# Robot arm for taking foreign objects off ore conveyors

**Who needs it and why**
- Mines that run their own conveyors and pay for every repair. Timber, rock bolts and pipe on the belt tear it and jam crushers. Today people stop the belt and climb on.
- We want a robot arm with a grab that stands beside the belt and drops these objects into a bin.

**The work**
- 210 kg at the tool face, tool included. Single objects weigh up to 110 kg.
- Reach 2.7 m from the turning axis to the wrist centre, rounded to 0.1 m.
- Belt 1.4 m wide, 1.1 m above the floor, its centre 1.8 m from the turning axis. Objects are lifted 300 mm clear.
- Objects 25 to 300 mm across, of wood, steel or plastic. Ore under 20 mm falls back.
- A quarter turn to the bin in 3 s, fully loaded.
- Loss of power or air must not drop the load.

**The site**
- Concrete pad 1.25 m square.
- 400 V three-phase, compressed air at 6 bar.
- Wet ore dust, 5 to 40 °C, IP65.
- No single lift over 1,500 kg. The fork truck's forks are 125 × 50 mm.

**Upkeep**
- 15,000 h before the drives are overhauled.
- Site fitters change any motor within one shift.
- Tool face to ISO 9409-1, so that other tools fit.

**Business**
- 100 a year.
- Works cost up to €75,000, without the control cabinet.
- We are a maker of handling machines with our own cutting, bending, welding, machining, grinding, printing and assembly. Foundries, forges, moulders, extruders, spring makers, heat treaters, coaters and drive suppliers are within reach.

# The design

## What the belt asks of the arm

The far edge of the belt is 1.8 + 0.7 = 2.5 m out. A hanging grab with long fingers takes about 840 mm below the wrist centre, so the wrist works 1,940 mm above the floor, and at 2,240 mm with the object lifted.

I allow 100 kg for the grab, which leaves 110 kg for the object. The worst static case is everything stretched out level. With estimated masses:

- **A5 (wrist bend):** object 110 × 9.81 × 0.713 m = 770 N m, grab 450, hand 50: 1,270 N m.
- **A3 (elbow):** object 2,060, grab 1,630, wrist 820, forearm 210: 4,720 N m.
- **A2 (shoulder):** 4,720 + 450 kg × 9.81 × 1.15 m + 1,070 for the link arm = 10,900 N m.

## Four choices that shape the machine

| Question | Taken | Loses, and why |
|---|---|---|
| Height of the shoulder | On a 1,000 mm pedestal, at 1,645 mm | On the floor, at 645 mm: the far edge is √(2,170² + 1,295²) = 2,527 mm away, and link and forearm span 2,355 |
| Help for A2 | Gas-loaded hydraulic cylinder | Bare drive: 10,900 / 235 = 46 N m at a 30 N m motor. Coil spring with the same force curve: over 800 mm of stretch, where the pins are 557 mm apart |
| Wrist motors | Behind the elbow | At the wrist: three of 11.2 kg add about 500 N m to A3, which has 180 to spare |
| Grip | Two air-driven combs of tines | Magnet: won't lift timber. Electric jaws: motor and reducer weigh about 21 kg a jaw, an air cylinder 5 kg |

With the pedestal, the lifted object at the far edge needs √(2,170² + 595²) = 2,250 mm, which fits. The pedestal also comes off: the machine weighs 1,650 kg, over the lifting limit, but arm and grab alone weigh about 1,200 kg.

## Six axes from two sizes of motor

The shoulder axis lies 330 mm out and 645 mm above the base's underside. The link arm is 1,150 mm long and the forearm 1,200 mm, its centre line 115 mm above the elbow.

A1 to A3 each have the same 5.5 kW motor, and A4 to A6 the same one of 2.5 kW, which serves the cost aim. Only A2's brake differs: 55 N m where A1 and A3 have 40, because without the balancer's gas the stretched arm asks 10,900 / 235 = 46 N m of it. In A3 the same brake could load the reducer with 55 × 220 = 12,100 N m, over its peak of 9,500. So the site stocks three spares. Each motor has a brake and drives a cycloidal reducer that includes the joint's main bearings.

| Axis | Need, N m | Motor × ratio | Reducer rated | °/s |
|---|---|---|---|---|
| A1 | sets the acceleration | 30 × 215 = 6,450 | 4,900 | 123 |
| A2 | 5,400, link 50° back | 30 × 235 = 7,050 | 6,000 | 115 |
| A3 | 4,720 | 30 × 220 = 6,600 | 4,900 | 112 |
| A4 | 1,270, hand held sideways | 11 × 160 = 1,760 | 1,400 | 179 |
| A5 | 1,270 | 11 × 165 = 1,815 | 1,300 | 172 |
| A6 | 540, object 0.5 m off centre | 11 × 120 = 1,320 | 900 | 219 |

Stretched out with the grab hanging, the arm has about 2,600 kg m² about A1. 4,900 N m gives 1.9 rad/s², and a quarter turn takes 2√(1.57 / 1.9) = 1.8 s.

The link arm's waist is a box 252 mm wide with 13 mm walls. It bends with about 7 kN m / 0.41 × 10⁶ mm³ = 17 MPa. The pedestal's pipe, 406 × 12.5, sees 13 kN m / 1.48 × 10⁶ mm³ = 9 MPa.

## The counterbalance

Its crank pin is 186 mm from A2, in line with the rear pin when the link is upright, so it turns the arm only when the link leans. A 63 mm bore less a 36 mm rod gives 2,099 mm². After a fast move to full lean the oil stands at 230 bar: 48 kN. Once the gas has cooled it is 140 × 1.7 / 1.3 = 183 bar, or 38.4 kN × 183 mm = 7,000 N m. A2 keeps 3,900 there. Its hardest pose has the link 50° back and the loaded forearm level in front, where the cylinder pulls the same way as the load: 4,720 − 6,150 × sin 50° + 32.7 kN × 0.165 m = 5,400 N m. At 40 °C the 230 bar become about 250, under the 315 bar burst disc.

## Power through a slim wrist

Three concentric shafts, 45, 30 and 17 mm, run through the forearm. Toothed belts drive the outer two and a bellows coupling the inner. Mitre gears and two belts in the wrist's side arm carry A5 and A6 on. The shafts reach 4,773 rpm; I estimate their first whirl at 6,400, still to be tested.

The wrist belts pull on overhung pulleys, so the outer cross shaft, which carries the inner one, runs in two 6206 bearings. At an estimated 2.57 kN: (20.3 / 2.57)³ = 490 million turns, about 20,000 h at a mean of 398 rpm.

## The grab

Each jaw has six tines with gaps of 25 to 102 mm. The tips open to about 400 mm and meet when shut. An 80 mm cylinder at 6 bar pushes 3.0 kN on a lever of at least 149 mm: 449 N m. The whole object on one jaw's tips asks 1,079 N × 200 mm = 216 N m.

## Pieces and processes at 100 a year

| Pieces | Material | Process, and what it asks |
|---|---|---|
| Base, column, link arm, wrist housing | Ductile iron | Sand cast on cores, milled; 1.5° draft |
| Forearm, swing housing | A356 | The same; light, because A3 has little to spare |
| Arm extension, dome, belt cover, lantern | 6061 | Turned or milled |
| Drive shafts | 42CrMo4, 100Cr6 | Cut or turned, ground; hardened under needles and seals |
| Pedestal, grab frames, deck | S355 | Laser-cut plate and sawn pipe, welded |
| Tines | Wear steel 450 HB | Laser cut, welded to a tube |
| Balancer | C45, 42CrMo4, S355, bronze | Turned, milled, ground |
| Tine spacers | Acetal | Sawn tube |

Sand patterns suit the volume; dies for castings this large would not pay back on 100 sets. Cut plate for grab and pedestal needs no tooling. Both serve the cost aim.

Motors, reducers, bearings, seals, belts, gears, accumulators, air cylinders, valves and connectors are bought.

## Cables and hoses

The cables rise through A1's hollow reducer in a tube of 98 mm bore. A loop in the pedestal gives them 1,400 mm to twist over: 185° is 132° a metre. A conduit follows the link arm. Two air hoses hang free from the forearm to a rotary feed-through at A6.

## Assembly and service

1. Weld the pedestal; level shims at its eight bolts.
2. Screw column, A1 reducer and base together from below and bolt them on.
3. Hang the link arm with both its reducers; fit the forearm, outer shaft and A4 reducer.
4. Slide in the wrist, built on the bench; then belts and wrist motors.
5. Fit grab, cables, connector box and counterbalance.

Each of the six axes has a 6 mm gauge hole on either side of its joint, so fitters find its zero again after a motor change. Four brackets on the base take the forks.

A motor takes its brake along when it comes off, so the arm first goes where the joint can't fall:

- **A1 and A3 to A6:** clear of the belt, the link leans 35° forward, and forearm and empty grab hang plumb. The forearm's centre line then stands 115 mm in front of the elbow, and still turns A3 with up to 340 kg × 9.81 × 0.115 m = 380 N m. So before A3's motor comes off, short releases of its brake let the forearm swing back, by up to 8°, until its weight hangs under the elbow. No load is left that could drop.
- **A2:** fitters let the balancer's oil out through its filling coupling, or it could throw the arm up. Then the shut jaws are set down on the floor, clear of the belt, with the link 80° forward. If the motor is dead, short releases of its brake let the arm down. The arm's 340 kg × 9.81 × 1.15 m + 1,070 for the link arm + about 1,000 at the elbow = 5,900 N m rest there over 1.7 m, and these 3.5 kN only press the jaws shut. The drain hose stays on, its end in a can of oil, until the link is upright again and the oil is pumped back to 140 bar. Hose and hand pump must come with the machine; neither is in the model yet.

## Check against the brief

- **210 kg, 110 kg in the jaws:** met with the grab hanging: A3 needs 210 kg × 9.81 × 1.2 m + 1,030 = 3,500 N m of 4,900. Not shown with everything level and the object centred: on estimated masses A5 has 30 N m spare, A4 130, A3 180, A2 600 once its gas is back at 20 °C, and over 100 at 40 °C. Arm and grab must be weighed before release, and the grab lightened if an axis is over. The reducers' tilting ratings are to be confirmed.
- **Reach 2.7 m:** met as rounded; 2,681 mm at the link's 85° limit.
- **Belt and 300 mm lift:** met; 2,250 of 2,355 mm.
- **Objects 25 to 300 mm, ore under 20 mm:** 300 mm fits the 400 mm opening, and ore the 25 mm gaps; grip and shedding to be tested. Short pieces can slip through the 102 mm gap: the buyer must name the shortest, or the tines move closer.
- **Quarter turn in 3 s:** 1.8 s estimated; to be tested.
- **Power or air loss:** brakes hold every axis (A3 40 × 220 = 8,800 N m for 4,720, A4 and A5 at least 2,400 for 1,270, A6 1,800 for 540), check valves the jaws; to be tested. If the balancer loses its gas, A2's brake gives 55 × 235 = 12,900 N m against 10,900 at full stretch; one of 40 N m would give 9,400 and let the arm fall. The balancer's gauge still belongs in the daily round.
- **Pad:** met; foot 1,100 mm across, connector 580 mm from the axis.
- **Lifts and forks:** met by estimated mass, about 1,200 kg; windows 196 × 70 mm. The brackets must not lift the pedestal.
- **400 V, 6 bar:** met; 400 V motors, and 449 N m a jaw at 6 bar for 216.
- **IP65, 5 to 40 °C:** to be tested. Base and column are open inside and hold only jacketed cables, earth wires, an air hose and sealed motors.
- **15,000 h, motor change in a shift:** the life is shown for the 6206 bearings only; for reducers, mitre gears, belts, seals and the other bearings it must be worked out from the makers' ratings. The change is to be tested, A2's with the balancer's oil let out and pumped back.
- **ISO 9409-1:** met, size 160.
- **Cost:** not costed; quotes must be summed against €75,000 before release. Shared motors, sand castings and cut plate serve it.

Weak spots that stay open:

- The end buffers stop an axis only at set-up speed. A full-speed overrun at A1 carries ½ × 2,600 × 2.15² = 6 kJ, so monitored limits must prevent it; their stopping angles are still to be worked out.
- Beyond ±118° on A5 the grab can meet the A4 flange; the cell's limits must exclude that.
- Hoses and conduit bend tightly at the ends of A3 and A4; their radii there must be checked against the makers' limits, and the loops lengthened or the ranges cut.
- The column's tail and sole may keep shrinkage cavities; the first castings are X-rayed there, and get feeders or chills if any show.
- Some plate edges are dressed by hand.

design.py (build123d, millimetres) builds the pieces and their assembly, and ends with product, the parts list, where each made piece names the folder of its shop programs. Its other words: bodies: what moves as one, the first standing still; joins: how the copies of a body hold; joints: a tree, each at 0 in the pose drawn; loops: pins that close a linkage; couples: gears, screws, belts and cables; order: each copy with the way it comes from, and how far; show: about six seconds of the product at work; stands: false if it is held, hung or bolted down; mounted: what a wall, door or bench holds; yearly: how many are made in a year; spec: the ratings, loads, sizes and flows of such a product; drives: what moves each axis; tools: tool points with their payload; harnesses: wires and cables with their ends, holds and runs, cut to length. Part 1 of 5:

FILE: design.py
"""Foreign object removal robot: a six-axis arm (210 kg, 2.7 m) on a pedestal, with an air-driven tine grab."""

import math
from collections import namedtuple
from contextlib import contextmanager
from functools import cache, partial

from build123d import *


# ---------------------------------------------------------------- axes and pose
# In each link's own frame x points forward, y to the robot's left and z up.
PEDESTAL_H = 1000
SHOULDER_X, SHOULDER_Z = 330, 645
LINK_L = 1150
ELBOW_OFFSET = 115
FOREARM_L = 1200
HAND_L = 215
TURN, LEAN, DROOP, ROLL = 20, 9, 32.5, 28  # A1 from the front, A2 from upright, A3 from square, A6
BEND = 90 - LEAN - DROOP  # A5: the grab hangs plumb

COLUMN = Pos(0, 0, PEDESTAL_H) * Rot(0, 0, 180)
BASE = COLUMN * Rot(0, 0, -TURN)
LINK = COLUMN * Pos(SHOULDER_X, 0, SHOULDER_Z) * Rot(0, LEAN, 0)
ARM = LINK * Pos(0, 0, LINK_L) * Rot(0, DROOP, 0)
WRIST = ARM * Pos(FOREARM_L, 0, ELBOW_OFFSET)
SWING = WRIST * Rot(0, BEND, 0)
GRAB = SWING * Pos(HAND_L, 0, 0) * Rot(0, -90, 0) * Rot(0, 0, ROLL)

# ---------------------------------------------------------------- features that the pieces share
CUT = Mode.SUBTRACT
DRAFT_ANGLE = 1.5
DRAFT = math.tan(math.radians(DRAFT_ANGLE))
EDGE_BREAK = 0.3  # cut edges that a hand meets are chamfered or tumbled by this much; all but the pedestal's are drawn square
PITCH = {3: 0.5, 4: 0.7, 5: 0.8, 6: 1, 8: 1.25, 10: 1.5, 12: 1.75, 14: 1.5, 16: 2, 18: 1.5, 20: 2.5, 24: 3, 30: 2}  # coarse, but for M14, M18 and M30
# A row of holes that go in against the normal of a face. kind: plain, stopped, reamed, dowel (stopped and reamed), or tapped through or blind.
# seat: diameter and height of a spot face or counterbore that ends on the face.
Holes = namedtuple("Holes", "face spots d depth kind seat pitch", defaults=("plain", None, None))


def facing(way, x=0, y=0, z=0):
    """The plane through a point with its normal along an axis, such as "-y"."""
    normal = [(1 if way[0] == "+" else -1) * (axis == way[1]) for axis in "xyz"]
    return Plane(origin=(x, y, z), x_dir=(0, 1, 0) if way[1] == "x" else (1, 0, 0), z_dir=normal)


def polar(r, angle, x=0, y=0):
    return x + r * math.cos(math.radians(angle)), y + r * math.sin(math.radians(angle))


def radial(r, angle, z, at=Plane.XY):
    """The plane that looks outward from a rim about the normal of another."""
    return Plane(at.location * Plane(origin=(*polar(r, angle), z), x_dir=(*polar(1, angle + 90), 0), z_dir=(*polar(1, angle), 0)).location)


def ring(r, count, start=0):
    return [polar(r, start + 360 * k / count) for k in range(count)]


def groups(r, middles, count, step):
    return [polar(r, middle + step * (k - (count - 1) / 2)) for middle in middles for k in range(count)]


def corners(x, y):
    return [(x, y), (-x, y), (-x, -y), (x, -y)]


def outline(*points):
    """A sketch through (x, y) or (x, y, corner radius)."""
    with BuildSketch() as sketch:
        with BuildLine():
            Polyline(*[p[:2] for p in points], close=True)
        make_face()
        for x, y, radius in [p for p in points if len(p) == 3]:
            fillet(sketch.vertices().sort_by_distance((x, y, 0))[0], radius)
    return sketch.sketch


def panel(x0, x1, y0, y1, radius=0):
    return outline(*[(x, y, radius) if radius else (x, y) for x, y in ((x0, y0), (x1, y0), (x1, y1), (x0, y1))])


def wrap(*discs):
    """The outline of a band drawn anticlockwise round discs (x, y, radius)."""
    ways = []
    for (x0, y0, r0), (x1, y1, r1) in zip(discs, discs[1:] + discs[:1]):
        ways.append(math.degrees(math.atan2(y1 - y0, x1 - x0) - math.acos((r0 - r1) / math.hypot(x1 - x0, y1 - y0))))
    with BuildSketch() as sketch:
        with BuildLine():
            for k, (x, y, r) in enumerate(discs):
                come, go, (x1, y1, r1) = ways[k - 1], ways[k], discs[(k + 1) % len(discs)]
                if r:
                    ThreePointArc(polar(r, come, x, y), polar(r, come + (go - come) % 360 / 2, x, y), polar(r, go, x, y))
                Line(polar(r, go, x, y), polar(r1, go, x1, y1))
        make_face()
    return sketch.sketch


def slab(sketch, z0, z1, at=Plane.XY, mode=Mode.ADD):
    return extrude(at.offset(z0) * sketch, amount=z1 - z0, dir=at.z_dir, mode=mode)


def across(sketch, y0, y1, mode=Mode.ADD):
    """Extrudes a side view (x, z) from y0 to y1."""
    return slab(sketch, -y1, -y0, Plane.XZ, mode)


def tapered(levels, at=Plane.XY, mode=Mode.ADD):
    """A drafted body through (height, sketch) levels."""
    return loft([at.offset(z) * sketch for z, sketch in levels], ruled=True, mode=mode)


def turned(*profile, at=Plane.XY, mode=Mode.ADD):
    """Revolves (radius, height) or (radius, height, corner radius) about the normal of a plane."""
    return revolve(at.location * (Plane.XZ * outline(*profile)), Axis(at.origin, at.z_dir), mode=mode)


def rod(d, z0, z1, at=Plane.XY, mode=Mode.ADD, spots=((0, 0),)):
    with Locations(*[at.location * Pos(x, y, (z0 + z1) / 2) for x, y in spots]):
        Cylinder(d / 2, abs(z1 - z0), mode=mode)


def drafted(ridge, reach, length=100):
    """Gives draft to a wall that looks along the x of a place: it falls away to both sides of the parting, which is that place's z = 0."""
    slab(outline((0, 0), (-reach * DRAFT, -reach), (5, -reach), (5, reach), (-reach * DRAFT, reach)), -length, length, Plane(ridge * Plane.XZ.location), CUT)


def drill(*rows):
    for row in rows:
        if row.seat:
            rod(row.seat[0], 0, row.seat[1], row.face, CUT, row.spots)
        rod(row.d, -row.depth, 0, row.face, CUT, row.spots)
        if row.kind == "blind":
            rod(tap_drill(row.d), -row.depth - 3 * PITCH[row.d], 0, row.face, CUT, row.spots)
        if row.kind in ("stopped", "dowel"):
            with Locations(*[row.face.location * Pos(x, y, -row.depth - 0.15 * row.d) for x, y in row.spots]):
                Cone(0, row.d / 2, 0.3 * row.d, mode=CUT)


def zero_hole(face, depth=8):
    """Each axis has one on either side of its joint: it stands at its zero when the mastering gauge's two pins enter both."""
    return Holes(face, [(0, 0)], 6, depth, "dowel")


def tap_drill(d):
    return round(d - PITCH[d], 1)


def section(points, at):
    """A closed wire through (x, y, setback): each corner is blended over its setback, or left sharp at 0."""
    spots, edges, ends = [Vector(x, y) for x, y, _ in points], [], []
    for k, (spot, (_, _, setback)) in enumerate(zip(spots, points)):
        pair = []
        for other in (k - 1, (k + 1) % len(points)):
            run = spots[other] - spot
            pair.append(spot + run * (setback / max(run.length, 1.03 * (setback + points[other][2]))))
        ends.append(pair)
    for k, (come, go) in enumerate(ends):
        if points[k][2]:
            edges.append(Edge.make_bezier(come, come + (spots[k] - come) * 0.55, go + (spots[k] - go) * 0.55, go))
        edges.append(Edge.make_line(go, ends[(k + 1) % len(ends)][0]))
    return at * Wire(edges)


def even(rows, count):
    """Rows at even steps, on curves that pass through the given ones and never overshoot them."""
    steps = [math.hypot(b[0] - a[0], max(abs(v - u) for u, v in zip(a[1:3], b[1:3]))) for a, b in zip(rows, rows[1:])]
    rates = [[(v - u) / h for u, v in zip(a, b)] for a, b, h in zip(rows, rows[1:], steps)]
    slopes = [rates[0], *([2 * p * q / (p + q) if p * q > 0 else 0 for p, q in zip(a, b)] for a, b in zip(rates, rates[1:])), rates[-1]]
    for i in range(count):
        s, k = i * sum(steps) / (count - 1), 0
        while k < len(steps) - 1 and s > steps[k]:
            s, k = s - steps[k], k + 1
        t, h = s / steps[k], steps[k]
        yield [(1 + 2 * t) * (1 - t) ** 2 * a + t * (1 - t) ** 2 * h * p + t * t * (3 - 2 * t) * b + t * t * (t - 1) * h * q
               for a, b, p, q in zip(rows[k], rows[k + 1], slopes[k], slopes[k + 1])]


def sculpted(shape, rows, wall=0, count=18):
    """A smooth body through the sections that shape() draws from the rows; with a wall, the room inside it."""
    return Solid.make_loft([shape(*row, wall) for row in even(rows, count)])


# ---------------------------------------------------------------- standard parts
CAP_HEADS = {3: (5.5, 2.5), 4: (7, 3), 5: (8.5, 4), 6: (10, 5), 8: (13, 6), 10: (16, 8), 12: (18, 10), 16: (24, 14)}  # head, key
HEXAGONS = {4: (7, 2.8, 3.2), 8: (13, 5.3, 6.8), 10: (16, 6.4, 8.4), 12: (18, 7.5, 10.8), 16: (24, 10, 14.8), 24: (36, 15, 21.5)}  # flats, head, nut
WASHERS = {4: (4.3, 9, 0.8), 6: (6.4, 12, 1.6), 8: (8.4, 16, 1.6), 10: (10.5, 20, 2), 12: (13, 24, 2.5), 16: (17, 30, 3), 24: (25, 44, 4)}
BEARINGS = {"6003": (17, 35, 10), "6206": (30, 62, 16), "6207": (35, 72, 17), "6703": (17, 23, 4), "6706": (30, 37, 4), "6906": (30, 47, 9), "6909": (45, 68, 12)}
# DIN 6885-1 by shaft: width, height, depth in the shaft. The thin tubes of 30 and 45 take the low key 6 x 4 of DIN 6885-3, and their hubs are ordered with that keyway.
KEYS = {15: (5, 5, 3), 17: (5, 5, 3), 28: (8, 7, 4), 30: (6, 4, 2), 32: (10, 8, 5), 45: (6, 4, 2)}
Clip = namedtuple("Clip", "groove width thick edge")  # the groove's diameter and width; the ring's thickness and free edge
CLIPS = {62: Clip(65, 2.15, 2, 54), 68: Clip(71, 2.65, 2.5, 60), 80: Clip(83.5, 2.65, 2.5, 71)}
E_CLIP = (12, 23, 1.3)
FACE_GROOVE = 2.3  # depth for an O-ring cord of 3: squeezed by 23 %
TIGHT, RACE, SLIP = 0.012, -0.005, -0.025  # what seats (k6) and fitted keys have over their size, needle raceways (h5), and lands that slide through a ball bearing (f6)


def hexagon(flats, height):
    corner = flats / math.sqrt(3)
    slab(outline(*ring(corner, 6)), 0, height)
    bevel = (corner - flats / 2) * 0.8
    turned((0, 0), (flats / 2 - 0.1, 0), (corner + 0.1, bevel), (corner + 0.1, height - bevel), (flats / 2 - 0.1, height), (0, height), mode=Mode.INTERSECT)


@cache
def make_standard(name):
    norm, size = name.split()
    d, length = ([float(v) for v in size.lstrip("M").split("x")] + [0])[:2]
    with BuildPart() as part:
        if norm == "ISO4762":
            head, key = CAP_HEADS[d]
            turned((0, -length), (d / 2, -length), (d / 2, 0), (head / 2, 0), (head / 2, 0.9 * d), (0.44 * head, d), (0, d))
            slab(outline(*ring(key / math.sqrt(3), 6)), 0.45 * d, d, mode=CUT)
        elif norm == "ISO4026":
            turned((0, -length), (0.35 * d, -length), (d / 2, 0.15 * d - length), (d / 2, 0), (0, 0))
            slab(outline(*ring(d / 2 / math.sqrt(3), 6)), -d / 2, 0, mode=CUT)
        elif norm == "ISO4017":
            hexagon(*HEXAGONS[d][:2])
            rod(d, -length, 0)
        elif norm in ("ISO4032", "ISO10511"):
            flats, _, height = HEXAGONS[d]
            hexagon(flats, height)
            if norm == "ISO10511":
                top = height + max(0.3 * d, 1.8)
                turned((0, height), (0.47 * flats, height), (0.4 * flats, top), (0, top))
            rod(d, 0, 2 * d, mode=CUT)
        elif norm == "ISO7089":
            add(make_ring(*WASHERS[d]))
        elif norm == "ORING":
            Torus((d + length) / 2, length / 2)
        elif norm == "DIN6799":
            add(make_ring(*E_CLIP))
            slab(panel(0, d, -5, 5), 0, E_CLIP[2], mode=CUT)
        elif norm == "ISO2338":
            turned((0, 0), (0.4 * d, 0), (d / 2, 0.1 * d), (d / 2, length - 0.1 * d), (0.4 * d, length), (0, length))
        else:
            rod(d, -length, 0)
    return part.part


def make_ring(bore, outside, length):
    with BuildPart() as part:
        rod(outside, 0, length)
        rod(bore, 0, length, mode=CUT)
    return part.part


def make_bearing_ring(size, part):
    """The inner ring carries the row of balls, as a ridge that runs in the outer ring's groove."""
    bore, outside, width = BEARINGS[size]
    rim, gap = (bore, 0) if part == "inner" else (outside, 0.05)
    r, ball = bore / 2 + (outside - bore) / 6 + gap, (outside - bore) / 6
    with BuildPart() as race:
        turned((rim / 2, 0), (r, 0), (r, width / 4 - gap), (r + ball, width / 4 - gap), (r + ball, 3 * width / 4 + gap), (r, 3 * width / 4 + gap), (r, width), (rim / 2, width))
    return race.part


def dowel_slot(face, spot, depth=14):
    """The slot for a dowel of 10 points at the pilot, so that the dowel only clocks the flange."""
    r, angle = math.hypot(*spot), math.degrees(math.atan2(spot[1], spot[0]))
    slab(wrap(*[(*polar(r + step, angle), 5.015) for step in (-1, 1)]), -depth, 0, face, CUT)


def make_circlip(d):
    clip = CLIPS[d]
    with BuildPart() as part:
        add(make_ring(clip.edge, clip.groove, clip.thick))
        slab(panel(0, d, -4, 4), 0, clip.thick, mode=CUT)
    return part.part


def groove_sides(bore):
    return bore - 1.6, bore + 6.4


def face_groove(bore, at=Plane.XY):
    """The groove for an O-ring in a flange that lies on a plane."""
    add(at.location * make_ring(*groove_sides(bore), FACE_GROOVE), mode=CUT)


def make_key(shaft, length, over=0):
    width, height, _ = KEYS[shaft]
    with BuildPart() as key:
        with BuildSketch():
            SlotOverall(length, width + over)
        extrude(amount=height)
    return key.part


def keyed(d, z0, z1, mode=CUT, under=0):
    """A bore with its keyway toward +x, or a shaft end with its key."""
    width, height, depth = KEYS[d]
    rod(d + TIGHT * (mode != CUT) - under, z0, z1, mode=mode)
    slab(panel(0, d / 2 + height - depth + 0.3 * (mode == CUT), -width / 2, width / 2), z0, z1, mode=mode)


GLAND_BORE = 6.8


def make_gland():
    with BuildPart() as gland:
        hexagon(15, 5)
        turned((0, -8), (6, -8), (6, 5), (7.4, 5), (7.4, 15), (5.5, 19), (0, 19))
        rod(GLAND_BORE, -8, 19, mode=CUT)
    return gland.part


# ---------------------------------------------------------------- servomotors: the flange lies on z = 0, the shaft points down
Motor = namedtuple("Motor", "side flange pilot spigot bolts hole shaft stub stator rear length")
MAIN_MOTOR = Motor(160, 18, 130, 8, ring(92.5, 4, 45), 13.5, 32, 58, 150, 128, 240)
WRIST_MOTOR = Motor(120, 12.5, 110, 4, ring(65, 4, 45), 9, 28, 60, 150, 100, 230)
CENTRE_THREAD, CENTRE_DEPTH = 12, 28  # DIN 332 DS M12 in the main motors' shafts
GEAR_WEB, GEAR_SEAL = 12, (12.7, 18, 1.5)  # what lies under the head of an input gear's screw: the gear's web and a bonded seal


def motor_sockets(m, way):
    """The mouths of the power socket (M40 on the main motors, or M23) and the resolver socket (M23), which are turned the way that the cables come."""
    x = -m.rear / 2 - 26
    if way == "-z":
        return [facing(way, x, y, m.length - 52) for y in (-20, 20)]
    if way == "+z":
        return [facing(way, x, y, m.length - 10) for y in (-22, 26)]
    return [facing(way, x, 0, z) for z in (m.length - 60, m.length - 14)]


def make_motor(m, way):
    half, rear = m.side / 2, m.rear / 2
    octagon = lambda h, c: outline(*[p for sx, sy in corners(1, 1) for p in ((sx * h, sy * (h - c)), (sx * (h - c), sy * h))[:: sx * sy]])
    with BuildPart() as motor:
        slab(octagon(half - 3, 14), m.flange, m.stator)
        slab(octagon(half, 14), m.stator, m.stator + 14)
        for angle in (45, 135, 225, 315):
            slab(Rot(0, 0, angle) * panel(math.hypot(*m.bolts[0]) - m.hole * 0.85, m.side, -m.hole, m.hole, m.hole * 0.6), m.flange, m.length, mode=CUT)
        slab(panel(-half, half, -half, half, 10), 0, m.flange)
        slab(octagon(rear - 2, 20), m.stator + 14, m.length - 14)
        slab(octagon(rear, 20), m.length - 14, m.length)
        turned((0, m.length), (rear - 5, m.length), (rear - 7, m.length + 7), (rear * 0.55, m.length + 15), (0, m.length + 15))
        rod(9, m.length, m.length + 3, spots=ring(rear + 3, 4, 45))
        turned((0, 0), (m.pilot / 2 - 0.02, 0), (m.pilot / 2 - 0.02, 0.8 - m.spigot), (m.pilot / 2 - 0.8, -m.spigot), (0, -m.spigot))
        if m is MAIN_MOTOR:
            face_groove(m.pilot + 6)
        for mouth, d in zip(motor_sockets(m, way), (40 if m is MAIN_MOTOR else 23, 23)):
            slab(panel(-d / 2 - 2.5, 31, -d / 2 - 2.5, d / 2 + 2.5, 4), -42, -14, mouth)
            rod(d, -14, 0, mouth)
        rod(m.hole, 0, m.flange, mode=CUT, spots=m.bolts)
        turned((0, -m.spigot), (m.shaft / 2 + 0.05, -m.spigot), (m.shaft / 2 + 0.05, 24), (0.32 * m.side + 1, 24), (0.32 * m.side + 1, m.stator),
               (m.shaft / 2 + 0.05, m.stator), (m.shaft / 2 + 0.05, m.stator + 14), (rear - 12, m.stator + 14), (rear - 12, m.length - 6), (0, m.length - 6), mode=CUT)
    return motor.part


def make_rotor(m):
    with BuildPart() as rotor:
        rod(m.shaft, -m.stub, m.length - 10)
        rod(0.64 * m.side, 24.1, m.stator - 0.1)
        keyed(m.shaft, -m.stub, -m.spigot - 3, Mode.ADD)
        if m is MAIN_MOTOR:
            drill(Holes(facing("-z", z=-m.stub), [(0, 0)], CENTRE_THREAD, CENTRE_DEPTH, "blind"))
    return rotor.part


# ---------------------------------------------------------------- cycloidal reducers: the case's seat lies on z = 0, the output above it
Reducer = namedtuple("Reducer", "body depth flange_r flange_t nose face carrier spigot bore ring hole taps tap zero")
SPIGOT_H = 4.5


def make_reducer_case(r):
    with BuildPart() as case:
        inner, pilot = r.body / 2 - 14, r.body / 2 - 0.03
        turned((inner, -r.depth), (pilot - 6, -r.depth), (pilot - 6, -12), (pilot - 1, -12), (pilot, -11), (pilot, 0), (r.flange_r, 0), (r.flange_r, r.flange_t - 1),
               (r.flange_r - 1, r.flange_t), (r.nose / 2, r.flange_t), (r.nose / 2, r.face - 4), (r.carrier / 2 + 0.05, r.face - 4), (r.carrier / 2 + 0.05, 2), (inner - 12, 2),
               (inner - 12, -14), (inner, -14))
        rod(r.hole, 0, r.flange_t, mode=CUT, spots=r.ring)
        if r.bore < 60:
            add(Pos(0, 0, -r.depth) * make_ring(31, 2 * inner + 2, 1.9))  # end cap
        face_groove(r.body + 4)
        if r.zero:
            drill(zero_hole(radial(r.flange_r, r.zero, r.flange_t / 2)))
        if r.flange_t < 20:
            rod(6, -12, 1, facing("-x", -r.flange_r, 0, r.flange_t / 2), CUT)
    return case.part


def make_reducer_carrier(r):
    with BuildPart() as carrier:
        inner, spigot, top = r.body / 2 - 14.05, r.spigot / 2 - 0.02, r.face + SPIGOT_H
        turned((r.bore / 2, 2 - r.depth), (inner, 2 - r.depth), (inner, -14.05), (inner - 12, -14.05), (inner - 12, 2.05), (r.carrier / 2, 2.05), (r.carrier / 2, r.face),
               (spigot, r.face), (spigot, r.face + 3.7), (spigot - 0.8, top), (r.bore / 2, top))
        rod(r.tap, r.face - 2 * r.tap, r.face, mode=CUT, spots=r.taps)
        if r.tap > 10:
            rod(68, top - 10, top, mode=CUT)  # shaft seal 48 x 68 x 10
        elif r.bore > 60:
            turned((21, top - 12), (32, top - 12), (32, top), (23.5, top), (23.5, top - 9), (21, top - 9))  # bearing 6906
            face_groove(r.spigot + 6, facing("-z", z=r.face))
        else:
            rod(50.1, -r.depth, -19.9, mode=CUT)
            rod(52, top - 7, top, mode=CUT)  # shaft seal 40 x 52 x 7, or a sealing cap
    return carrier.part


def make_input_gear(length):
    """A central screw draws it against the end of a main motor's shaft; z = 0 is the motor's flange."""
    with BuildPart() as gear:
        turned((0, -length), (22, -length), (24, 4 - length), (24, -10), (0, -10))
        keyed(MAIN_MOTOR.shaft, -MAIN_MOTOR.stub, -10)
        drill(Holes(facing("-z", z=-MAIN_MOTOR.stub - GEAR_WEB), [(0, 0)], CENTRE_THREAD + 1, GEAR_WEB, seat=(20, length)))
    return gear.part


# ---------------------------------------------------------------- HTD 8M pulleys and belts, mitre gears
BELT_PITCH, BELT_W, PULLEY_W = 8, 20, 24


def pulley_r(teeth):
    return teeth * BELT_PITCH / math.tau - 0.7


def make_pulley(teeth, bore, flange_up, hub):
    with BuildPart() as pulley:
        rod(2 * pulley_r(teeth), 0, PULLEY_W)
        rod(5.2, 0, PULLEY_W, mode=CUT, spots=ring(pulley_r(teeth) - 0.8, teeth, 180 / teeth))
        rod(2 * pulley_r(teeth) + 7, (PULLEY_W - 1.5) * flange_up, (PULLEY_W - 1.5) * flange_up + 1.5)
        if hub:
            rod(min(bore + 20, 52), min(hub, 0), PULLEY_W + max(hub, 0))
        keyed(bore, min(hub, 0), PULLEY_W + max(hub, 0))
    return pulley.part


IDLER_HUB, IDLER_THROW, IDLER_SEAT = 40, 9, 15


def make_idler_hub():
    """The eccentric of a tension pulley: turned about its screw with a pin spanner, it takes up 5 of belt."""
    with BuildPart() as hub:
        rod(IDLER_HUB, -1, PULLEY_W)
        rod(10.5, -1, PULLEY_W, mode=CUT, spots=[(IDLER_THROW, 0)])
        rod(17, IDLER_SEAT, PULLEY_W, mode=CUT, spots=[(IDLER_THROW, 0)])
        rod(4, IDLER_SEAT, PULLEY_W, mode=CUT, spots=[(-6, 12), (-6, -12)])
    return hub.part


def make_idler_rim(teeth):
    with BuildPart() as rim:
        add(Pos(0, 0, 1) * make_ring(IDLER_HUB + 0.1, 2 * pulley_r(teeth), PULLEY_W - 2))
        rod(5.2, 0, PULLEY_W, mode=CUT, spots=ring(pulley_r(teeth) - 0.8, teeth))
    return rim.part


def make_belt(teeth, spots):
    with BuildPart() as belt:  # its back only: the teeth that lie in the pulleys' grooves are left off
        for r, mode in ((pulley_r(teeth) + 2.6, Mode.ADD), (pulley_r(teeth), CUT)):
            slab(wrap(*[(x, y, r) for x, y in spots]), 2, 2 + BELT_W, mode=mode)
    return belt.part


Mitre = namedtuple("Mitre", "module teeth face bore front back")
BIG_MITRE, SMALL_MITRE = Mitre(2.5, 28, 10, 30, 35, 54), Mitre(2, 20, 8, 15, 16, 31)


@cache
def make_mitre(g, phase):
    """The apex of the pitch cone is the origin, and the hub lies along +z. The Zerol teeth are drawn straight."""
    r, s = g.module * g.teeth / 2, math.sqrt(0.5)
    toe = 1 - g.face * s / r
    flank = [(h * g.module, w * g.module) for h, w in ((-1.5, 1), (-0.6, 0.9), (0, 0.74), (0.5, 0.54), (1, 0.28))]
    heel = [Vector(r + h * s, side * w, r - h * s) for side in (1, -1) for h, w in flank[::side]]
    root_r, root_z = r - 1.25 * g.module * s, r + 1.25 * g.module * s
    web, hub = g.front + 8, max(g.bore / 2 + 7, 15)
    with BuildPart() as gear:
        turned((0, g.front), (toe * root_r - 2, g.front), (toe * root_r, toe * root_z), (root_r, root_z), (root_r + root_z - web, web), (hub, web), (hub, g.back), (0, g.back))
        tooth = Solid.make_loft([Wire.make_polygon([p * f for p in heel]) for f in (0.995, toe + 0.005)], True)
        add([Rot(0, 0, 360 * (k + phase) / g.teeth) * tooth for k in range(g.teeth)])
        keyed(g.bore, 0, g.back)
    return gear.part


# ---------------------------------------------------------------- base
# Each casting has an outside, which the pattern takes, and a room, which the cores take.
BASE_H, BASE_DECK, FOOT_T = 215, 30, 28
CONE_FOOT_R, CONE_TOP_R = 328, 205
FOOT_PAD = [(92, 280), (92, 408, 15), (205, 398, 40), (320, 290, 90), (392, 165, 30), (372, 112, 15), (280, 112)]
ANCHORS = groups(375, (45, 135, 225, 315), 2, 21)
TOWER_X, TOWER_HALF, TOWER_DECK, TOWER_H = -350, 156, 210, 288
STOP_X, STOP_Z, STOP_HALF, STOP_BORE = -319, 250, 110, 32
A1_CARRIER = ring(150, 18)
A1_PILOT, BASE_PINS = 180, ring(385, 2, 45)
FORK_X, FORK_BOLTS = 196, [(142, 338), (142, 382)]
BOX_SEAT, BOX_PAD_Y, BOX_PAD_H = facing("-x", TOWER_X - 4), 136, 76  # the connector box lies on two milled pads and the milled tops of the posts
ZERO_FLAT = radial(CONE_TOP_R + 1, -90, BASE_H - 10)  # milled into the cone, so that the zero hole's drill starts square
ZERO_FLAT_HALF, ZERO_FLAT_R = 8, 9
BASE_HOLES = {
    "anchors": Holes(facing("+z", z=FOOT_T - 2), ANCHORS, 26, FOOT_T - 2, seat=(48, 12)),
    "carrier": Holes(facing("-z", z=BASE_H - BASE_DECK + 2), A1_CARRIER, 17.5, BASE_DECK - 2, seat=(28, 4)),
    "forks": Holes(facing("+z", z=FOOT_T), [c for spot in FORK_BOLTS for c in corners(*spot)], 16, FOOT_T, "through"),
    "stop rod left": Holes(facing("+y", STOP_X, TOWER_HALF + 1, STOP_Z), [(0, 0)], STOP_BORE, 52),
    "stop rod right": Holes(facing("-y", STOP_X, -TOWER_HALF - 1, STOP_Z), [(0, 0)], STOP_BORE, 52),
    "stop cover": Holes(facing("+z", STOP_X, 0, TOWER_H), [(x + 2, y) for x, y in corners(13, 128)], 8, 14, "blind"),
    "box": Holes(BOX_SEAT, [(y, 14 - BOX_PAD_H) for y in (BOX_PAD_Y, -BOX_PAD_Y)], 8, 14, "blind"),
    "earth": Holes(facing("-z", -300, -95, BASE_H - BASE_DECK + 5), [(0, 0)], 6, 13, "blind"),
    "pins": Holes(facing("+z", z=FOOT_T), BASE_PINS, 20.1, FOOT_T, "reamed"),
    "zero": zero_hole(ZERO_FLAT),
    "clamp": Holes(facing("-z", -240, 0, BASE_H - BASE_DECK + 5), [(0, 0)], 10, 20, "through"),
}


def base_outside():
    with BuildPart() as base:
        turned((0, 0), (350, 0), (349, FOOT_T - 8, 4), (CONE_FOOT_R + 5, FOOT_T - 8, 12), (CONE_TOP_R + 3, BASE_H - 6, 5),
               (CONE_TOP_R + 3 - 6 * DRAFT, BASE_H), (0, BASE_H))
        for sx, sy in corners(1, 1):
            pad = outline(*[(sx * p[0], sy * p[1], *p[2:]) for p in FOOT_PAD[:: sx * sy * -1]])
            extrude(Plane.XY.offset(FOOT_T) * pad, amount=-FOOT_T, taper=-1.5)
        tower = lambda z: panel(TOWER_X + z * DRAFT, -100, -TOWER_HALF + z * DRAFT, TOWER_HALF - z * DRAFT, 8)
        tapered([(z, tower(z)) for z in (0, TOWER_DECK)])
        for side in (1, -1):
            post = lambda z: panel(TOWER_X + 1 + z * DRAFT, -284 - z * DRAFT, side * (STOP_HALF - 7 + z * DRAFT), side * (TOWER_HALF - 4 - z * DRAFT), 8)
            tapered([(z, post(z)) for z in (TOWER_DECK - 5, TOWER_H)])
            pad = lambda half: panel(BOX_SEAT.origin.X, TOWER_X + 10, side * BOX_PAD_Y - half, side * BOX_PAD_Y + half)
            tapered([(FOOT_T - 4, pad(12)), (BOX_PAD_H, pad(10))])
    return base.part


def base_room():
    with BuildPart() as room:
        top = BASE_H - BASE_DECK
        turned((0, -40), (CONE_FOOT_R - 24, -40), (CONE_FOOT_R - 22, -4), (CONE_FOOT_R - 23, FOOT_T), (CONE_TOP_R - 2, top, 15),
               (A1_PILOT / 2 - 3, top), (A1_PILOT / 2 - 5, BASE_H + 40), (0, BASE_H + 40))
        tunnel = lambda z: panel(TOWER_X - 40 + abs(z + 4) * DRAFT, -150, -122 + abs(z + 4) * DRAFT, 122 - abs(z + 4) * DRAFT, 10)
        tapered([(z, tunnel(z)) for z in (-40, -4, top + 5)])  # the cables' way from the connector box
    return room.part


def make_base():
    with BuildPart() as base:
        add(base_outside())
        add(base_room(), mode=CUT)
        rod(A1_PILOT, BASE_H - BASE_DECK - 1, BASE_H, mode=CUT)
        _, y, z = ZERO_FLAT.origin
        slab(wrap(*[(side * ZERO_FLAT_HALF, y - ZERO_FLAT_R, ZERO_FLAT_R) for side in (-1, 1)]), z - ZERO_FLAT_HALF, BASE_H, mode=CUT)
        drill(*BASE_HOLES.values())
    return base.part


# ---------------------------------------------------------------- column
SEAM_Z, SOLE_R, RING_R, COLUMN_WALL, COLUMN_FLOOR, CROWN_Z = 345, 198, 238, 14, 405, 828.5
A1_RING = ring(221, 18, 10)
A1_MOTOR, A1_SPIGOT, A1_SPIGOT_H, A1_DOWEL = (-140, 30), 146, 9, [(-221, 0)]
MAIN_PILOT, MAIN_BOLTS = MAIN_MOTOR.pilot, MAIN_MOTOR.bolts
A2_FACE, A2_FLOOR, POCKET_R = -22, 8, 156
A2_CARRIER = groups(132, (0, 90, 180, 270), 4, 14)
ANCHOR_X, ANCHOR_Z, ANCHOR_Y, ANCHOR_D, ANCHOR_DEPTH = -410, 585, -182, 55, 86  # the counterbalance's rear pin
SIDE_BOSSES, SIDE_BOSS_Y = [(x, z) for x in (-5, 95) for z in (445, 548)], 220
A2_LUGS, A2_STOP_R = (-62, 150), 240
HANGER = Holes(facing("+y", -22, -58, 660), [(0, 0)], 10, 21, "through")  # a boss inside the far wall for the clamp that carries the cables' loop
HANGER_BACK = facing("-y", *HANGER.face.offset(-HANGER.depth).origin)
RDC_SEAT, RDC_BOLTS = facing("-y", -100, -124, 520), [(82, -36), (82, 36)]  # the converter box's pad
# x, bottom, top, right side, belly's edge y, crease y, crease z, shoulder y
COLUMN_ROWS = [
    (-478, 545, 612, -150, 22, 46, 562, 42),
    (-455, 512, 642, -166, 50, 78, 536, 66),
    (-400, 492, 664, -170, 75, 108, 516, 88),
    (-300, 458, 686, -140, 100, 146, 486, 120),
    (-200, 385, 698, -112, 95, 180, 446, 143),
    (-100, 360, 704, -110, 165, 204, 410, 156),
    (0, 360, 716, -105, 200, 218, 396, 162),
    (100, 360, 754, -30, 180, 218, 398, 156),
    (200, 362, 802, -14, 90, 206, 428, 138),
    (330, 412, 828, -14, 55, 184, 476, 116),
    (420, 466, 804, -14, 55, 162, 516, 110),
    (480, 538, 749, -14, 62, 136, 572, 106),
    (505, 595, 695, -14, 72, 116, 616, 100),
    (511, 622, 668, -14, 76, 106, 634, 96),
]


def column_section(x, bottom, top, right, belly, crease, crease_z, shoulder, wall):
    bottom, top, right = bottom + wall, top - wall, min(right + wall, -8)
    bulge = ((crease + shoulder) / 2 + (top - crease_z) * 0.04 - wall, (crease_z + top) / 2, (top - crease_z) * 0.3)
    return section([(0, bottom, 0), (belly - wall / 2, bottom + belly * 0.05, belly * 0.25), (crease - wall, crease_z + wall / 2, 12), bulge,
                    (shoulder - wall, top - shoulder * 0.08, (top - bottom) * 0.09), (0, top, 0),
                    (right, top + right * 0.05, -right * 0.25), (right, bottom - right * 0.05, -right * 0.25)], facing("+x", x))


def a2_lug_face(angle):
    """The face of a stop lug that looks toward the cam's way."""
    x, z = polar(A2_STOP_R, angle, SHOULDER_X, SHOULDER_Z)
    nx, nz = polar(1, angle + (90 if angle < 0 else -90))
    return Plane(origin=(x, -39, z), x_dir=(0, 1, 0), z_dir=(nx, 0, nz))


def column_outside():
    with BuildPart() as column:
        add(sculpted(column_section, COLUMN_ROWS, count=30))
        drafted(Pos(COLUMN_ROWS[0][0] + 0.5, 0, ANCHOR_Z) * Rot(90, 0, 180), 160)
        turned((0, SEAM_Z), (RING_R, SEAM_Z), (RING_R, 368, 12), (216, 392, 30), (190, 432, 20), (0, 440))
        turned((0, A2_FACE), (168, A2_FACE), (168.6, 0), (0, 0), at=facing("+y", SHOULDER_X, 0, SHOULDER_Z))
        turned((0, ANCHOR_Y), (48, ANCHOR_Y), (50, -105), (0, -105), at=facing("+y", ANCHOR_X, 0, ANCHOR_Z))
        for x, z in SIDE_BOSSES:
            top = SIDE_BOSS_Y - (z - 500) * 0.12
            tapered([(y, outline(*[(*p, 4) for p in ring(r, 6)])) for y, r in ((top - 26, 25), (top, 19))], facing("+y", x, 0, z))
        for angle, way in zip(A2_LUGS, (-1, 1)):  # each lug's inner face stays as cast, and is hollow to clear the reducer's turning rim
            lug = lambda less, root: outline(*[(*polar(r, angle + way * a, SHOULDER_X, SHOULDER_Z), 5) for r, a in
                                         ((root, less / 4), (264 - less, less / 4), (264 - less, 9), (240 - less, 26 - less / 4), (root, 26 - less / 4), (root, 13))])
            tapered([(-30, lug(5, 200)), (0, lug(0, 200)), (12, lug(0.3, 216)), (62, lug(1.6, 218))], Plane.XZ)
        nose = lambda less: outline((470, 560 + less), (522 - less, 572 + less, 8), (528 - less, 650 - less, 8), (470, 690 - less))
        tapered([(-105, nose(14)), (0, nose(0)), (10, nose(0.5))], Plane.XZ)
        crown = lambda less: panel(SHOULDER_X - 40 + less, SHOULDER_X + 40 - less, CROWN_Z - 18, CROWN_Z)
        tapered([(-64, crown(1.6)), (0, crown(0)), (12, crown(0.3))], Plane.XZ)  # it stands on this while its sole is milled
        bed = lambda less: panel(-238 + less, -120, 372 + less, 420 - less)
        tapered([(-116, bed(3)), (0, bed(0)), (56, bed(1.5))], Plane.XZ)  # under the A1 motor
        tab = lambda less: panel(-268 + less, -120, 352 + less, 384 - less, 4)
        tapered([(-165, tab(4.5)), (0, tab(0)), (60, tab(1.6))], Plane.XZ)
        ear = lambda less: panel(150, RING_R - 2 - less, 348 + less, 368 - less, 3)
        tapered([(0, ear(0)), (160, ear(4.2))], Plane.XZ)
        tapered([(z, panel(-92 + z * DRAFT, 92 - z * DRAFT, -60 + z * DRAFT, 60 - z * DRAFT, 10)) for z in (-26, 0)], RDC_SEAT)
    return column.part


def column_room():
    with BuildPart() as room:
        add(sculpted(column_section, [(-442, 506, 648, -167, 57, 87, 530, 72), *COLUMN_ROWS[2:10]], COLUMN_WALL, 16))
        tapered([(-457, panel(-52, 44, 546, 612, 12)), (-440, panel(-68, 54, 533, 625, 18))], facing("+x"))  # the tail's end is cored out to an even wall
        across(outline((200, 900), (200, 484), (345, 466), (345, 900)), -50, 250, CUT)
        turned((0, 0), (48, 0), (42, ANCHOR_DEPTH + 10), (20, ANCHOR_DEPTH + 16), (17, ANCHOR_DEPTH + 42), (0, ANCHOR_DEPTH + 42), at=facing("+y", ANCHOR_X, ANCHOR_Y, ANCHOR_Z), mode=CUT)
        # The right wall takes the counterbalance's pull to the A2 seat, and is thickened where it is cranked
        slab(outline((-260, -200), (-260, -120), (-120, -80), (-15, -72, 60), (60, 0), (80, 0), (80, -200)), 590, 900, mode=CUT)
        slab(panel(-400, 350, -300, 300), 300, COLUMN_FLOOR - 18, mode=CUT)
        slab(outline((-15, -200), (-15, -100), (70, A2_FLOOR - 3), (350, A2_FLOOR - 3), (350, -200)), 300, 900, mode=CUT)
        turned((0, COLUMN_FLOOR - 18), (196, COLUMN_FLOOR - 18, 4), (178, 418, 12), (0, 424))
        pocket = lambda more: wrap((SHOULDER_X, SHOULDER_Z, POCKET_R + more), (262, 622, 118 + more), (176, 546, 44 + more))
        tapered([(-A2_FLOOR + 2, pocket(2)), (-250, pocket(-4))], Plane.XZ)
        slab(outline((-262, 0), (-258, -62, 30), (-25, -62, 70), (40, 0), (34, 128, 45), (-256, 128, 30)), COLUMN_FLOOR - 2, 800)
        slab(outline((-352, 0), (-350, -70, 20), (-274, -70, 20), (-272, 0), (-275, 112, 25), (-349, 92, 25)), 420, 540)
        slab(panel(-82, 82, -82, 82, 10), COLUMN_FLOOR - 20, COLUMN_FLOOR, facing("+z", *A1_MOTOR), CUT)
        rod(2 * POCKET_R - 16, 0, A2_FLOOR, facing("+y", SHOULDER_X, 0, SHOULDER_Z), CUT)
        rod(2 * SOLE_R, SEAM_Z - 55, SEAM_Z + 3)
        rod(104, SEAM_Z - 50, COLUMN_FLOOR + 20)
        rod(MAIN_PILOT - 8, SEAM_Z - 50, COLUMN_FLOOR + 20, spots=[A1_MOTOR])
        turned((0, -60), (MAIN_PILOT / 2 - 5, -60), (MAIN_PILOT / 2 - 3, 20), (0, 20), at=facing("+y", SHOULDER_X, 0, SHOULDER_Z))
        turned((0, 0), (14, 0), (17, -20), (0, -20), at=HANGER.face, mode=CUT)
    return room.part


COLUMN_HOLES = {
    "ring": Holes(facing("-z", z=SEAM_Z), A1_RING, 16, 24, "blind"),
    "fixture": Holes(facing("-z", z=SEAM_Z), A1_RING[1:7], 8.5, 60),  # six of the ring's holes go on as pilots for the table's screws
    "reliefs": Holes(facing("-z", z=SEAM_Z), A1_RING[1:7], 20, 4, "stopped"),
    "A1 motor": Holes(facing("+z", *A1_MOTOR, COLUMN_FLOOR), MAIN_BOLTS, 12, 22, "blind"),
    "carrier": Holes(facing("+y", SHOULDER_X, A2_FLOOR, SHOULDER_Z), A2_CARRIER, 17.5, A2_FLOOR - A2_FACE),
    "side reliefs": Holes(facing("-y", SHOULDER_X, A2_FACE, SHOULDER_Z), A2_CARRIER, 21, 4, "stopped"),
    "A2 motor": Holes(facing("+y", SHOULDER_X, A2_FLOOR, SHOULDER_Z), MAIN_BOLTS, 12, A2_FLOOR - A2_FACE, "through"),
    **{f"boss {k + 1}": Holes(facing("+y", x, SIDE_BOSS_Y - (z - 500) * 0.12, z), [(0, 0)], 12, 12, "blind") for k, (x, z) in enumerate(SIDE_BOSSES)},
    **{f"buffer {k + 1}": Holes(a2_lug_face(angle).offset(-3), [(0, 0)], 8, 14, "blind") for k, angle in enumerate(A2_LUGS)},
    "converter": Holes(RDC_SEAT, RDC_BOLTS, 6, 13, "blind"),
    "hanger way": Holes(HANGER_BACK.offset(30), [(0, 0)], 12, 30, "stopped"),
    "hanger": HANGER._replace(face=HANGER_BACK),
    "riser clamp": Holes(facing("+z", -30, -85, 700), [(0, 0)], 10, 13, "blind", (26, 14)),
    "tail clamp": Holes(facing("+z", -385, 20, 662), [(0, 0)], 10, 16, "through", (26, 12)),
    "low clamp": Holes(facing("-z", -390, -70, 497), [(0, 0)], 10, 16, "through", (26, 12)),
    "side clamp": Holes(radial(RING_R, -80, 358), [(0, 0)], 10, 14, "blind"),
    "dowel": Holes(facing("-z", z=SEAM_Z), A1_DOWEL, 9.98, 14, "dowel"),
    "anchor screw": Holes(facing("-y", ANCHOR_X, ANCHOR_Y + ANCHOR_DEPTH, ANCHOR_Z), [(0, 0)], 16, 26, "blind"),
    "drain": Holes(Plane(origin=(278, 32, 385), x_dir=(0, 1, 0), z_dir=(1, 0, -2)), [(0, 0)], 16, 22),
    "tab": Holes(facing("+y", -215, 165, 368), [(0, 0)], 10, 14, "blind"),
    "zero": zero_hole(facing("+z", SHOULDER_X, 2, CROWN_Z)),
}


def make_column():
    with BuildPart() as column:
        add(column_outside())
        add(column_room(), mode=CUT)
        rod(MAIN_PILOT, SEAM_Z, COLUMN_FLOOR, mode=CUT, spots=[A1_MOTOR])
        rod(MAIN_PILOT, A2_FACE, A2_FLOOR, facing("+y", SHOULDER_X, 0, SHOULDER_Z), CUT)
        rod(A1_SPIGOT, SEAM_Z, SEAM_Z + A1_SPIGOT_H + 1, mode=CUT)
        rod(ANCHOR_D, ANCHOR_Y, ANCHOR_Y + ANCHOR_DEPTH, facing("+y", ANCHOR_X, 0, ANCHOR_Z), CUT)
        for angle in A2_LUGS:
            slab(wrap((-36, 6, 9), (36, 6, 9)), -30, 21, Plane(a2_lug_face(angle).location * Plane.YZ.location), CUT)
        drill(*COLUMN_HOLES.values())
    return column.part


# ---------------------------------------------------------------- link arm
LINK_PARTING, LINK_WALL = -255, 13
A2_SEAT, A2_BODY_D, A2_RING, A2_FLANGE_R = -75, 360, ring(196, 32, 360 / 64), 212
A3_SEAT, A3_BODY_D, A3_RING, A3_FLANGE_R = -165, 292, ring(160, 32, 360 / 64), 175
PILOT_DEPTH = 14
CRANK, PIN_D, PIN_DEPTH, EAR_Y, BALANCER_Y, EYE_SLOT = (-185, -15), 45, 104, -283, -228, 50  # the fork for the counterbalance's rod eye
EAR, PIN_SCREWS = facing("-y", CRANK[0], EAR_Y, CRANK[1]), ring(33, 4, 45)
A3_BACK, CHIN, A3_ZERO = -242, (-112, -72), -80  # the forearm's buffers meet the chin's two flanks
LINK_CLAMPS, LINK_EARTH, LINK_CLAMP_Y = [(0, 330), (0, 830)], [(-52, 440)], -364
LINK_BOSS_T = 15  # their bosses are cored out from within, so that they freeze with the wall
# z, half width, inner ridge, inner crease, outer crease, outer ridge
LINK_ROWS = [
    (20, 196, -185, -215, -282, -322),
    (130, 188, -188, -222, -312, -344),
    (260, 168, -196, -234, -328, -356),
    (450, 144, -202, -238, -326, -354),
    (650, 126, -194, -238, -312, -344),
    (820, 126, -176, -234, -300, -340),
    (960, 143, -168, -222, -296, -338),
    (1120, 162, -185, -215, -294, -334),
]


def link_section(z, half, ridge, crease, back, back_ridge, wall):
    half -= wall
    side = [(half - 1.5, back + wall * 0.8, 14), (half, LINK_PARTING, 0), (half - 1, crease - wall * 0.6, 8)]
    other = [(-x, y, blend) for x, y, blend in side[::-1]]
    return section([*side, (0, ridge - wall, 12), *other, (0, back_ridge + wall, 70)], facing("+z", z=z))


def link_outside():
    with BuildPart() as link:
        add(sculpted(link_section, LINK_ROWS))
        turned((0, A2_SEAT), (A2_FLANGE_R, A2_SEAT), (A2_FLANGE_R + 4, LINK_PARTING), (A2_FLANGE_R + 3, -282, 20), (120, -312), (0, -312), at=facing("+y"))
        turned((0, A3_SEAT), (A3_FLANGE_R, A3_SEAT), (A3_FLANGE_R + 2.5, LINK_PARTING), (A3_FLANGE_R + 1, -320, 25), (142, LINK_CLAMP_Y, 15), (0, LINK_CLAMP_Y),
               at=facing("+y", z=LINK_L))
        turned((0, -4), (58, -4), (62, 80), (0, 80), at=EAR, mode=CUT)
        turned((0, -125), (22, -125), (44, -165), (47, LINK_PARTING), (46, EAR_Y), (0, EAR_Y), at=facing("+y", CRANK[0], 0, CRANK[1]))
        for x, z in LINK_CLAMPS + LINK_EARTH:
            turned((0, LINK_CLAMP_Y), (18, LINK_CLAMP_Y), (28, -325), (0, -325), at=facing("+y", x, 0, z))
        chin = lambda more: outline(*[(*polar(r, a, 0, LINK_L), 8) for r, a in ((165, -112), (196 + more, -100), (196 + more, -80), (165, -66))])
        tapered([(170, chin(0)), (225, chin(14))], Plane.XZ)
        peak = outline(*[polar(r, a, 0, LINK_L) for r, a in ((165, CHIN[0]), (208, CHIN[0]), (216, -102), (206, CHIN[1]), (165, CHIN[1]))])
        extrude(Plane.XZ.offset(142) * peak, amount=85, dir=(0, -1, 0), taper=-DRAFT_ANGLE)
        turned((0, 0), (A3_FLANGE_R + 3, 0), (A3_FLANGE_R + 4, 30), (0, 30), at=facing("+y", 0, A3_SEAT, LINK_L), mode=CUT)
    return link.part


def link_room():
    """The hollow of the box, open to the arch over the shoulder and to a round window behind the elbow."""
    with BuildPart() as room:
        add(sculpted(link_section, [(50, *LINK_ROWS[0][1:]), *LINK_ROWS[1:-1], (1090, 158, -182, -216, -294, -335)], LINK_WALL))
        rod(2 * A3_FLANGE_R - 10, A3_BACK, 0, facing("+y", z=LINK_L), CUT)
        across(outline((-260, 0), (-70, 0), (-95, 62), (-135, 70), (-260, 200)), -400, 0, CUT)
        turned((0, A3_BACK), (122, A3_BACK), (118, -390), (0, -390), at=facing("+y", z=LINK_L))
        arch = lambda less, horn: outline((-270 + less, -260 + less), (260 - less, -260 + less), (260 - less, horn - 10), (168, horn, 12), (150, 66, 40),
                                          (20, 100, 150), (-100, 50, 70), (-90, -80 - less, 15), (-270 + less, -80 - less))
        tapered([(160, arch(3, -95)), (215, arch(1.3, -80)), (-LINK_PARTING, arch(0, -52)), (295, arch(1.2, 10)), (390, arch(4, 20))], Plane.XZ)
        for x, z in LINK_CLAMPS + LINK_EARTH:
            turned((0, LINK_BOSS_T), (9, LINK_BOSS_T, 3), (21, 60), (0, 60), at=facing("+y", x, LINK_CLAMP_Y, z))
        x, z = CRANK  # the rod swings from 122 to 284 degrees about its pin
        across(wrap((x, z, 46), (x - 85, z + 185, 10), (x - 85, z - 85, 10), (x + 50, z - 85, 10)), BALANCER_Y - EYE_SLOT / 2, BALANCER_Y + EYE_SLOT / 2)
    return room.part


def link_wells():
    """The oil rooms that the two reducers sit in."""
    with BuildPart() as wells:
        for z, seat, d, depth in ((0, A2_SEAT, A2_BODY_D, 66), (LINK_L, A3_SEAT, A3_BODY_D, 61)):
            turned((0, seat + 40), (d / 2 - 5, seat + 40), (d / 2 - 3.5, seat - PILOT_DEPTH - 4), (d / 2 - 3.5, seat - depth, 6), (0, seat - depth), at=facing("+y", z=z))
    return wells.part

LINK_HOLES = {
    "shoulder ring": Holes(facing("+y", y=A2_SEAT), A2_RING, 12, 24, "blind"),
    "elbow ring": Holes(facing("+y", 0, A3_SEAT, LINK_L), A3_RING, 10, 20, "blind"),
    "shoulder oil": Holes(facing("-y", y=-160), [(0, -150), (130, -60), (-10, 45)], 12, 19, "through"),  # drain, level and filler
    "elbow oil": Holes(facing("-y", 0, A3_BACK, LINK_L), ring(90, 3, -90), 12, 16, "through"),
    "clamps": Holes(facing("-y", y=LINK_CLAMP_Y), LINK_CLAMPS, 10, LINK_BOSS_T, "through"),
    "earth": Holes(facing("-y", y=LINK_CLAMP_Y), LINK_EARTH, 6, LINK_BOSS_T, "through"),
    "crank pin": Holes(EAR, PIN_SCREWS, 8, 18, "blind"),
    "zero": zero_hole(radial(208, A3_ZERO, 154, facing("-y", z=LINK_L)), 14),
}


def make_link_arm():
    with BuildPart() as link:
        add(link_outside())
        add(link_room(), mode=CUT)
        add(link_wells(), mode=CUT)
        rod(A2_BODY_D, A2_SEAT - PILOT_DEPTH, A2_SEAT, facing("+y"), CUT)
        rod(A3_BODY_D, A3_SEAT - PILOT_DEPTH, A3_SEAT, facing("+y", z=LINK_L), CUT)
        rod(PIN_D, -PIN_DEPTH, 0, EAR, CUT)
        drill(*LINK_HOLES.values())
    return link.part


# ---------------------------------------------------------------- forearm
ARM_REAR, ARM_FRONT, ARM_R, ARM_WALL = -215, 705, 124, 13
A3_FACE, A3_FLOOR, A3_RIM_R, A3_POCKET_R, A3_POCKET_TOP = -115, -80, 146, 128, 83
A3_CARRIER = groups(110, (0, 90, 180), 5, 12)
A4_RING, A4_BODY_D = groups(107, (45, 135, 225, 315), 6, 11.5), 186
BELT_CASE_X, MOTOR_SPACING, A4_DOWELS = -136, 128, ring(107, 2)
BRIDGE_X, BRIDGE_EAR, BRIDGE_PAD = BELT_CASE_X - 2, 58, 20  # two pads for the housing of the A4 shaft's bearing
WINDOW_SEAT, WINDOW_D, WINDOW_DEPTH, WINDOW_SPOTS = facing("-y", -171, -86, ELBOW_OFFSET), 52, 42, ring(BRIDGE_EAR, 2, 90)  # for the cutter that faces the pads, and for the belts
BRIDGE_SCREWS, BRIDGE_DOWELS = [(9, BRIDGE_EAR), (-9, -BRIDGE_EAR)], [(-9, BRIDGE_EAR), (9, -BRIDGE_EAR)]
A3_RANGE, OVERRUN, BUFFER_H = (-210, 65), 2.5, 22  # a buffer is met this many degrees beyond the controller's limit
HORN_R, HORN_Y = 201, -182  # the horn with A3's buffers
HORN = [flank + limit + side * (OVERRUN + math.degrees(BUFFER_H / HORN_R)) for flank, limit, side in zip(CHIN, A3_RANGE, (-1, 1))]
TOP_CLAMP, SIDE_CLAMP, PLATE_HALF, REAR_HALF = facing("+z", 260, 0, 250), facing("-y", 470, -128, ELBOW_OFFSET), 80, 207
PLATE_SCREWS, PLATE_DOWELS, SLIDE_SCREWS = corners(69, 45), ring(69, 2), corners(69, 42)
SLIDE_SPOTS = [(0, -MOTOR_SPACING), (0, MOTOR_SPACING)]
REAR_SCREWS = PLATE_SCREWS + [(x, y + v) for _, v in SLIDE_SPOTS for x, y in SLIDE_SCREWS]
VALVE_SEAT, VALVE_BOLTS = facing("+y", 320, 134, 85), [(-110, -45), (110, -45)]
# x, bottom, top, right side, left side, corner
ARM_ROWS = [
    (-205, -72, 302, -58, 58, 40),
    (-130, -72, 296, -78, 74, 45),
    (0, -70, 272, -106, 98, 55),
    (150, -52, 252, -110, 110, 80),
    (300, -20, 242, -120, 120, 112),
    (450, -9, 239, -124, 124, 124),
    (600, -9, 239, -124, 124, 124),
    (690, -7, 237, -122, 122, 124),
]


def a4_line(x, way="+x"):
    return facing(way, x, 0, ELBOW_OFFSET)


def arm_section(x, bottom, top, right, left, corner, wall):
    bottom, top, right, left, corner = bottom + wall, top - wall, right + wall, left - wall, corner - wall
    return section([(0, bottom, 0), (left, bottom + 3, corner), (left, top - 3, corner), (0, top, 0), (right, top - 3, corner), (right, bottom + 3, corner)], facing("+x", x))


def horn_face(k):
    x, z = polar(1, HORN[k] + (90, -90)[k])
    edge = polar(HORN_R, HORN[k])
    return Plane(origin=(edge[0] + 21 * DRAFT * x, HORN_Y + 21, edge[1] + 21 * DRAFT * z), x_dir=(z, 0, -x), z_dir=(x, -DRAFT, z))


def bridge_pads():
    return [wrap((*screw, BRIDGE_PAD / 2), (*dowel, BRIDGE_PAD / 2)) for screw, dowel in zip(BRIDGE_SCREWS, BRIDGE_DOWELS)]


DATUM = radial(ARM_R + 1, -69, 585, a4_line(0))


def forearm_outside():
    with BuildPart() as arm:
        add(sculpted(arm_section, ARM_ROWS))
        turned((0, 660), (112, 660), (ARM_R, 684), (ARM_R, ARM_FRONT), (0, ARM_FRONT), at=a4_line(0))
        turned((0, A3_FACE), (A3_RIM_R, A3_FACE), (149, 0), (148.7, 10, 5), (0, 10), at=facing("+y"))
        for x, y in VALVE_BOLTS:
            turned((0, 0), (17, 0), (26, -32), (0, -32), at=Plane(VALVE_SEAT.location * Pos(x, y)))
        for boss in (TOP_CLAMP, SIDE_CLAMP):
            turned((0, 0), (14, 0), (19, -12), (0, -12), at=boss)
        for spot in WINDOW_SPOTS:
            turned((0, 0), (WINDOW_D / 2 + 10, 0), (WINDOW_D / 2 + 11, -32), (0, -32), at=Plane(WINDOW_SEAT.location * Pos(*spot)))
        turned((0, 0), (14, 0), (35, -7), (0, -7), at=DATUM)
        horn = outline(*[polar(HORN_R + r, HORN[k]) for r, k in ((-17, 1), (22, 1), (22, 0), (-17, 0))])
        extrude(Plane.XZ.offset(-HORN_Y) * horn, amount=110, dir=(0, 1, 0), taper=-DRAFT_ANGLE)
        flange = lambda less: panel(ARM_REAR, ARM_REAR + 18 - less, ELBOW_OFFSET - REAR_HALF + less, ELBOW_OFFSET + REAR_HALF - less)
        tapered([(-PLATE_HALF, flange(2)), (0, flange(0)), (PLATE_HALF, flange(2))], Plane.XZ)
    return arm.part


def elbow_pocket(more=0):
    with BuildSketch() as pocket:
        Circle(A3_POCKET_R + more)
        add(panel(-200, 200, A3_POCKET_TOP + more, 200), mode=CUT)
        fillet(pocket.vertices().group_by(Axis.Y)[-1], 12)
    return pocket.sketch


def forearm_room():
    with BuildPart() as room:
        add(sculpted(arm_section, [(-122, *ARM_ROWS[1][1:]), *ARM_ROWS[2:-1], (665, *ARM_ROWS[-1][1:])], ARM_WALL))
        across(elbow_pocket(8), -200, 200, CUT)
        rod(310, -200, A3_FLOOR, facing("+y"), CUT)
        rod(A4_BODY_D - 8, 640, ARM_FRONT + 60, a4_line(0))
        rod(66, BELT_CASE_X - 5, -115, a4_line(0))
        case = lambda more: wrap((0, more - MOTOR_SPACING, 45 + more), (0, MOTOR_SPACING - more, 45 + more))
        tapered([(ARM_REAR - 50, case(0)), (ARM_REAR + 22, case(0)), (BELT_CASE_X, case(14))], a4_line(0))
        for pad in bridge_pads():
            slab(pad, BRIDGE_X, BELT_CASE_X, a4_line(0), CUT)
    return room.part


def forearm_pocket():
    with BuildPart() as pocket:
        across(elbow_pocket(), A3_FLOOR, 150)
        turned((0, -150), (MAIN_PILOT / 2 - 5, -150), (MAIN_PILOT / 2 - 3, -70), (0, -70), at=facing("+y"))
    return pocket.part


ARM_HOLES = {
    "carrier": Holes(facing("+y", y=A3_FLOOR), A3_CARRIER, 13.5, A3_FLOOR - A3_FACE),
    "reliefs": Holes(facing("-y", y=A3_FACE), [(x, -y) for x, y in A3_CARRIER], 18, 5, "stopped"),  # for the heads of the table's screws
    "motor": Holes(facing("+y", y=A3_FLOOR), MAIN_BOLTS, 12, A3_FLOOR - A3_FACE, "through"),
    "front": Holes(a4_line(ARM_FRONT), A4_RING, 10, 22, "blind"),
    "front dowels": Holes(a4_line(ARM_FRONT), A4_DOWELS, 9.98, 12, "dowel"),
    "rear": Holes(a4_line(ARM_REAR, "-x"), REAR_SCREWS, 8, 21, "blind"),
    "rear dowels": Holes(a4_line(ARM_REAR, "-x"), PLATE_DOWELS, 5.98, 9, "dowel"),
    "bearing": Holes(a4_line(BRIDGE_X, "-x"), BRIDGE_SCREWS, 8, 14, "blind"),
    "bearing dowels": Holes(a4_line(BRIDGE_X, "-x"), BRIDGE_DOWELS, 5.98, 9, "dowel"),
    **{f"buffer {k + 1}": Holes(horn_face(k), [(0, 0)], 8, 14, "blind") for k in (0, 1)},
    "zero": zero_hole(radial(148, A3_ZERO, 95, facing("-y"))),
    "datum": Holes(DATUM, [(0, 0)], 6, 2, "stopped"),
    "valves": Holes(VALVE_SEAT, VALVE_BOLTS, 8, 13, "blind"),
    "top clamp": Holes(TOP_CLAMP, [(0, 0)], 10, 21, "through"),
    "side clamp": Holes(SIDE_CLAMP, [(0, 0)], 10, 20, "through"),
    "rear clamp": Holes(facing("+y", -133, 68, 165), [(0, 0)], 10, 13, "blind", (26, 10)),
}


def make_forearm():
    with BuildPart() as arm:
        add(forearm_outside())
        add(forearm_room(), mode=CUT)
        add(forearm_pocket(), mode=CUT)
        rod(MAIN_PILOT, A3_FACE, A3_FLOOR, facing("+y"), CUT)
        rod(WINDOW_D, -WINDOW_DEPTH, 0, WINDOW_SEAT, CUT, WINDOW_SPOTS)
        drill(*ARM_HOLES.values())
    return arm.part


# ---------------------------------------------------------------- wrist housing and swing housing
NECK_X, NECK_FLANGE_T, NECK_FLANGE_R = -318, 20, 93
A4_CARRIER = groups(80, (71, -71), 9, 14)
SIDE_IN, SIDE_FLOOR, SIDE_OUT = -92, -116, -158
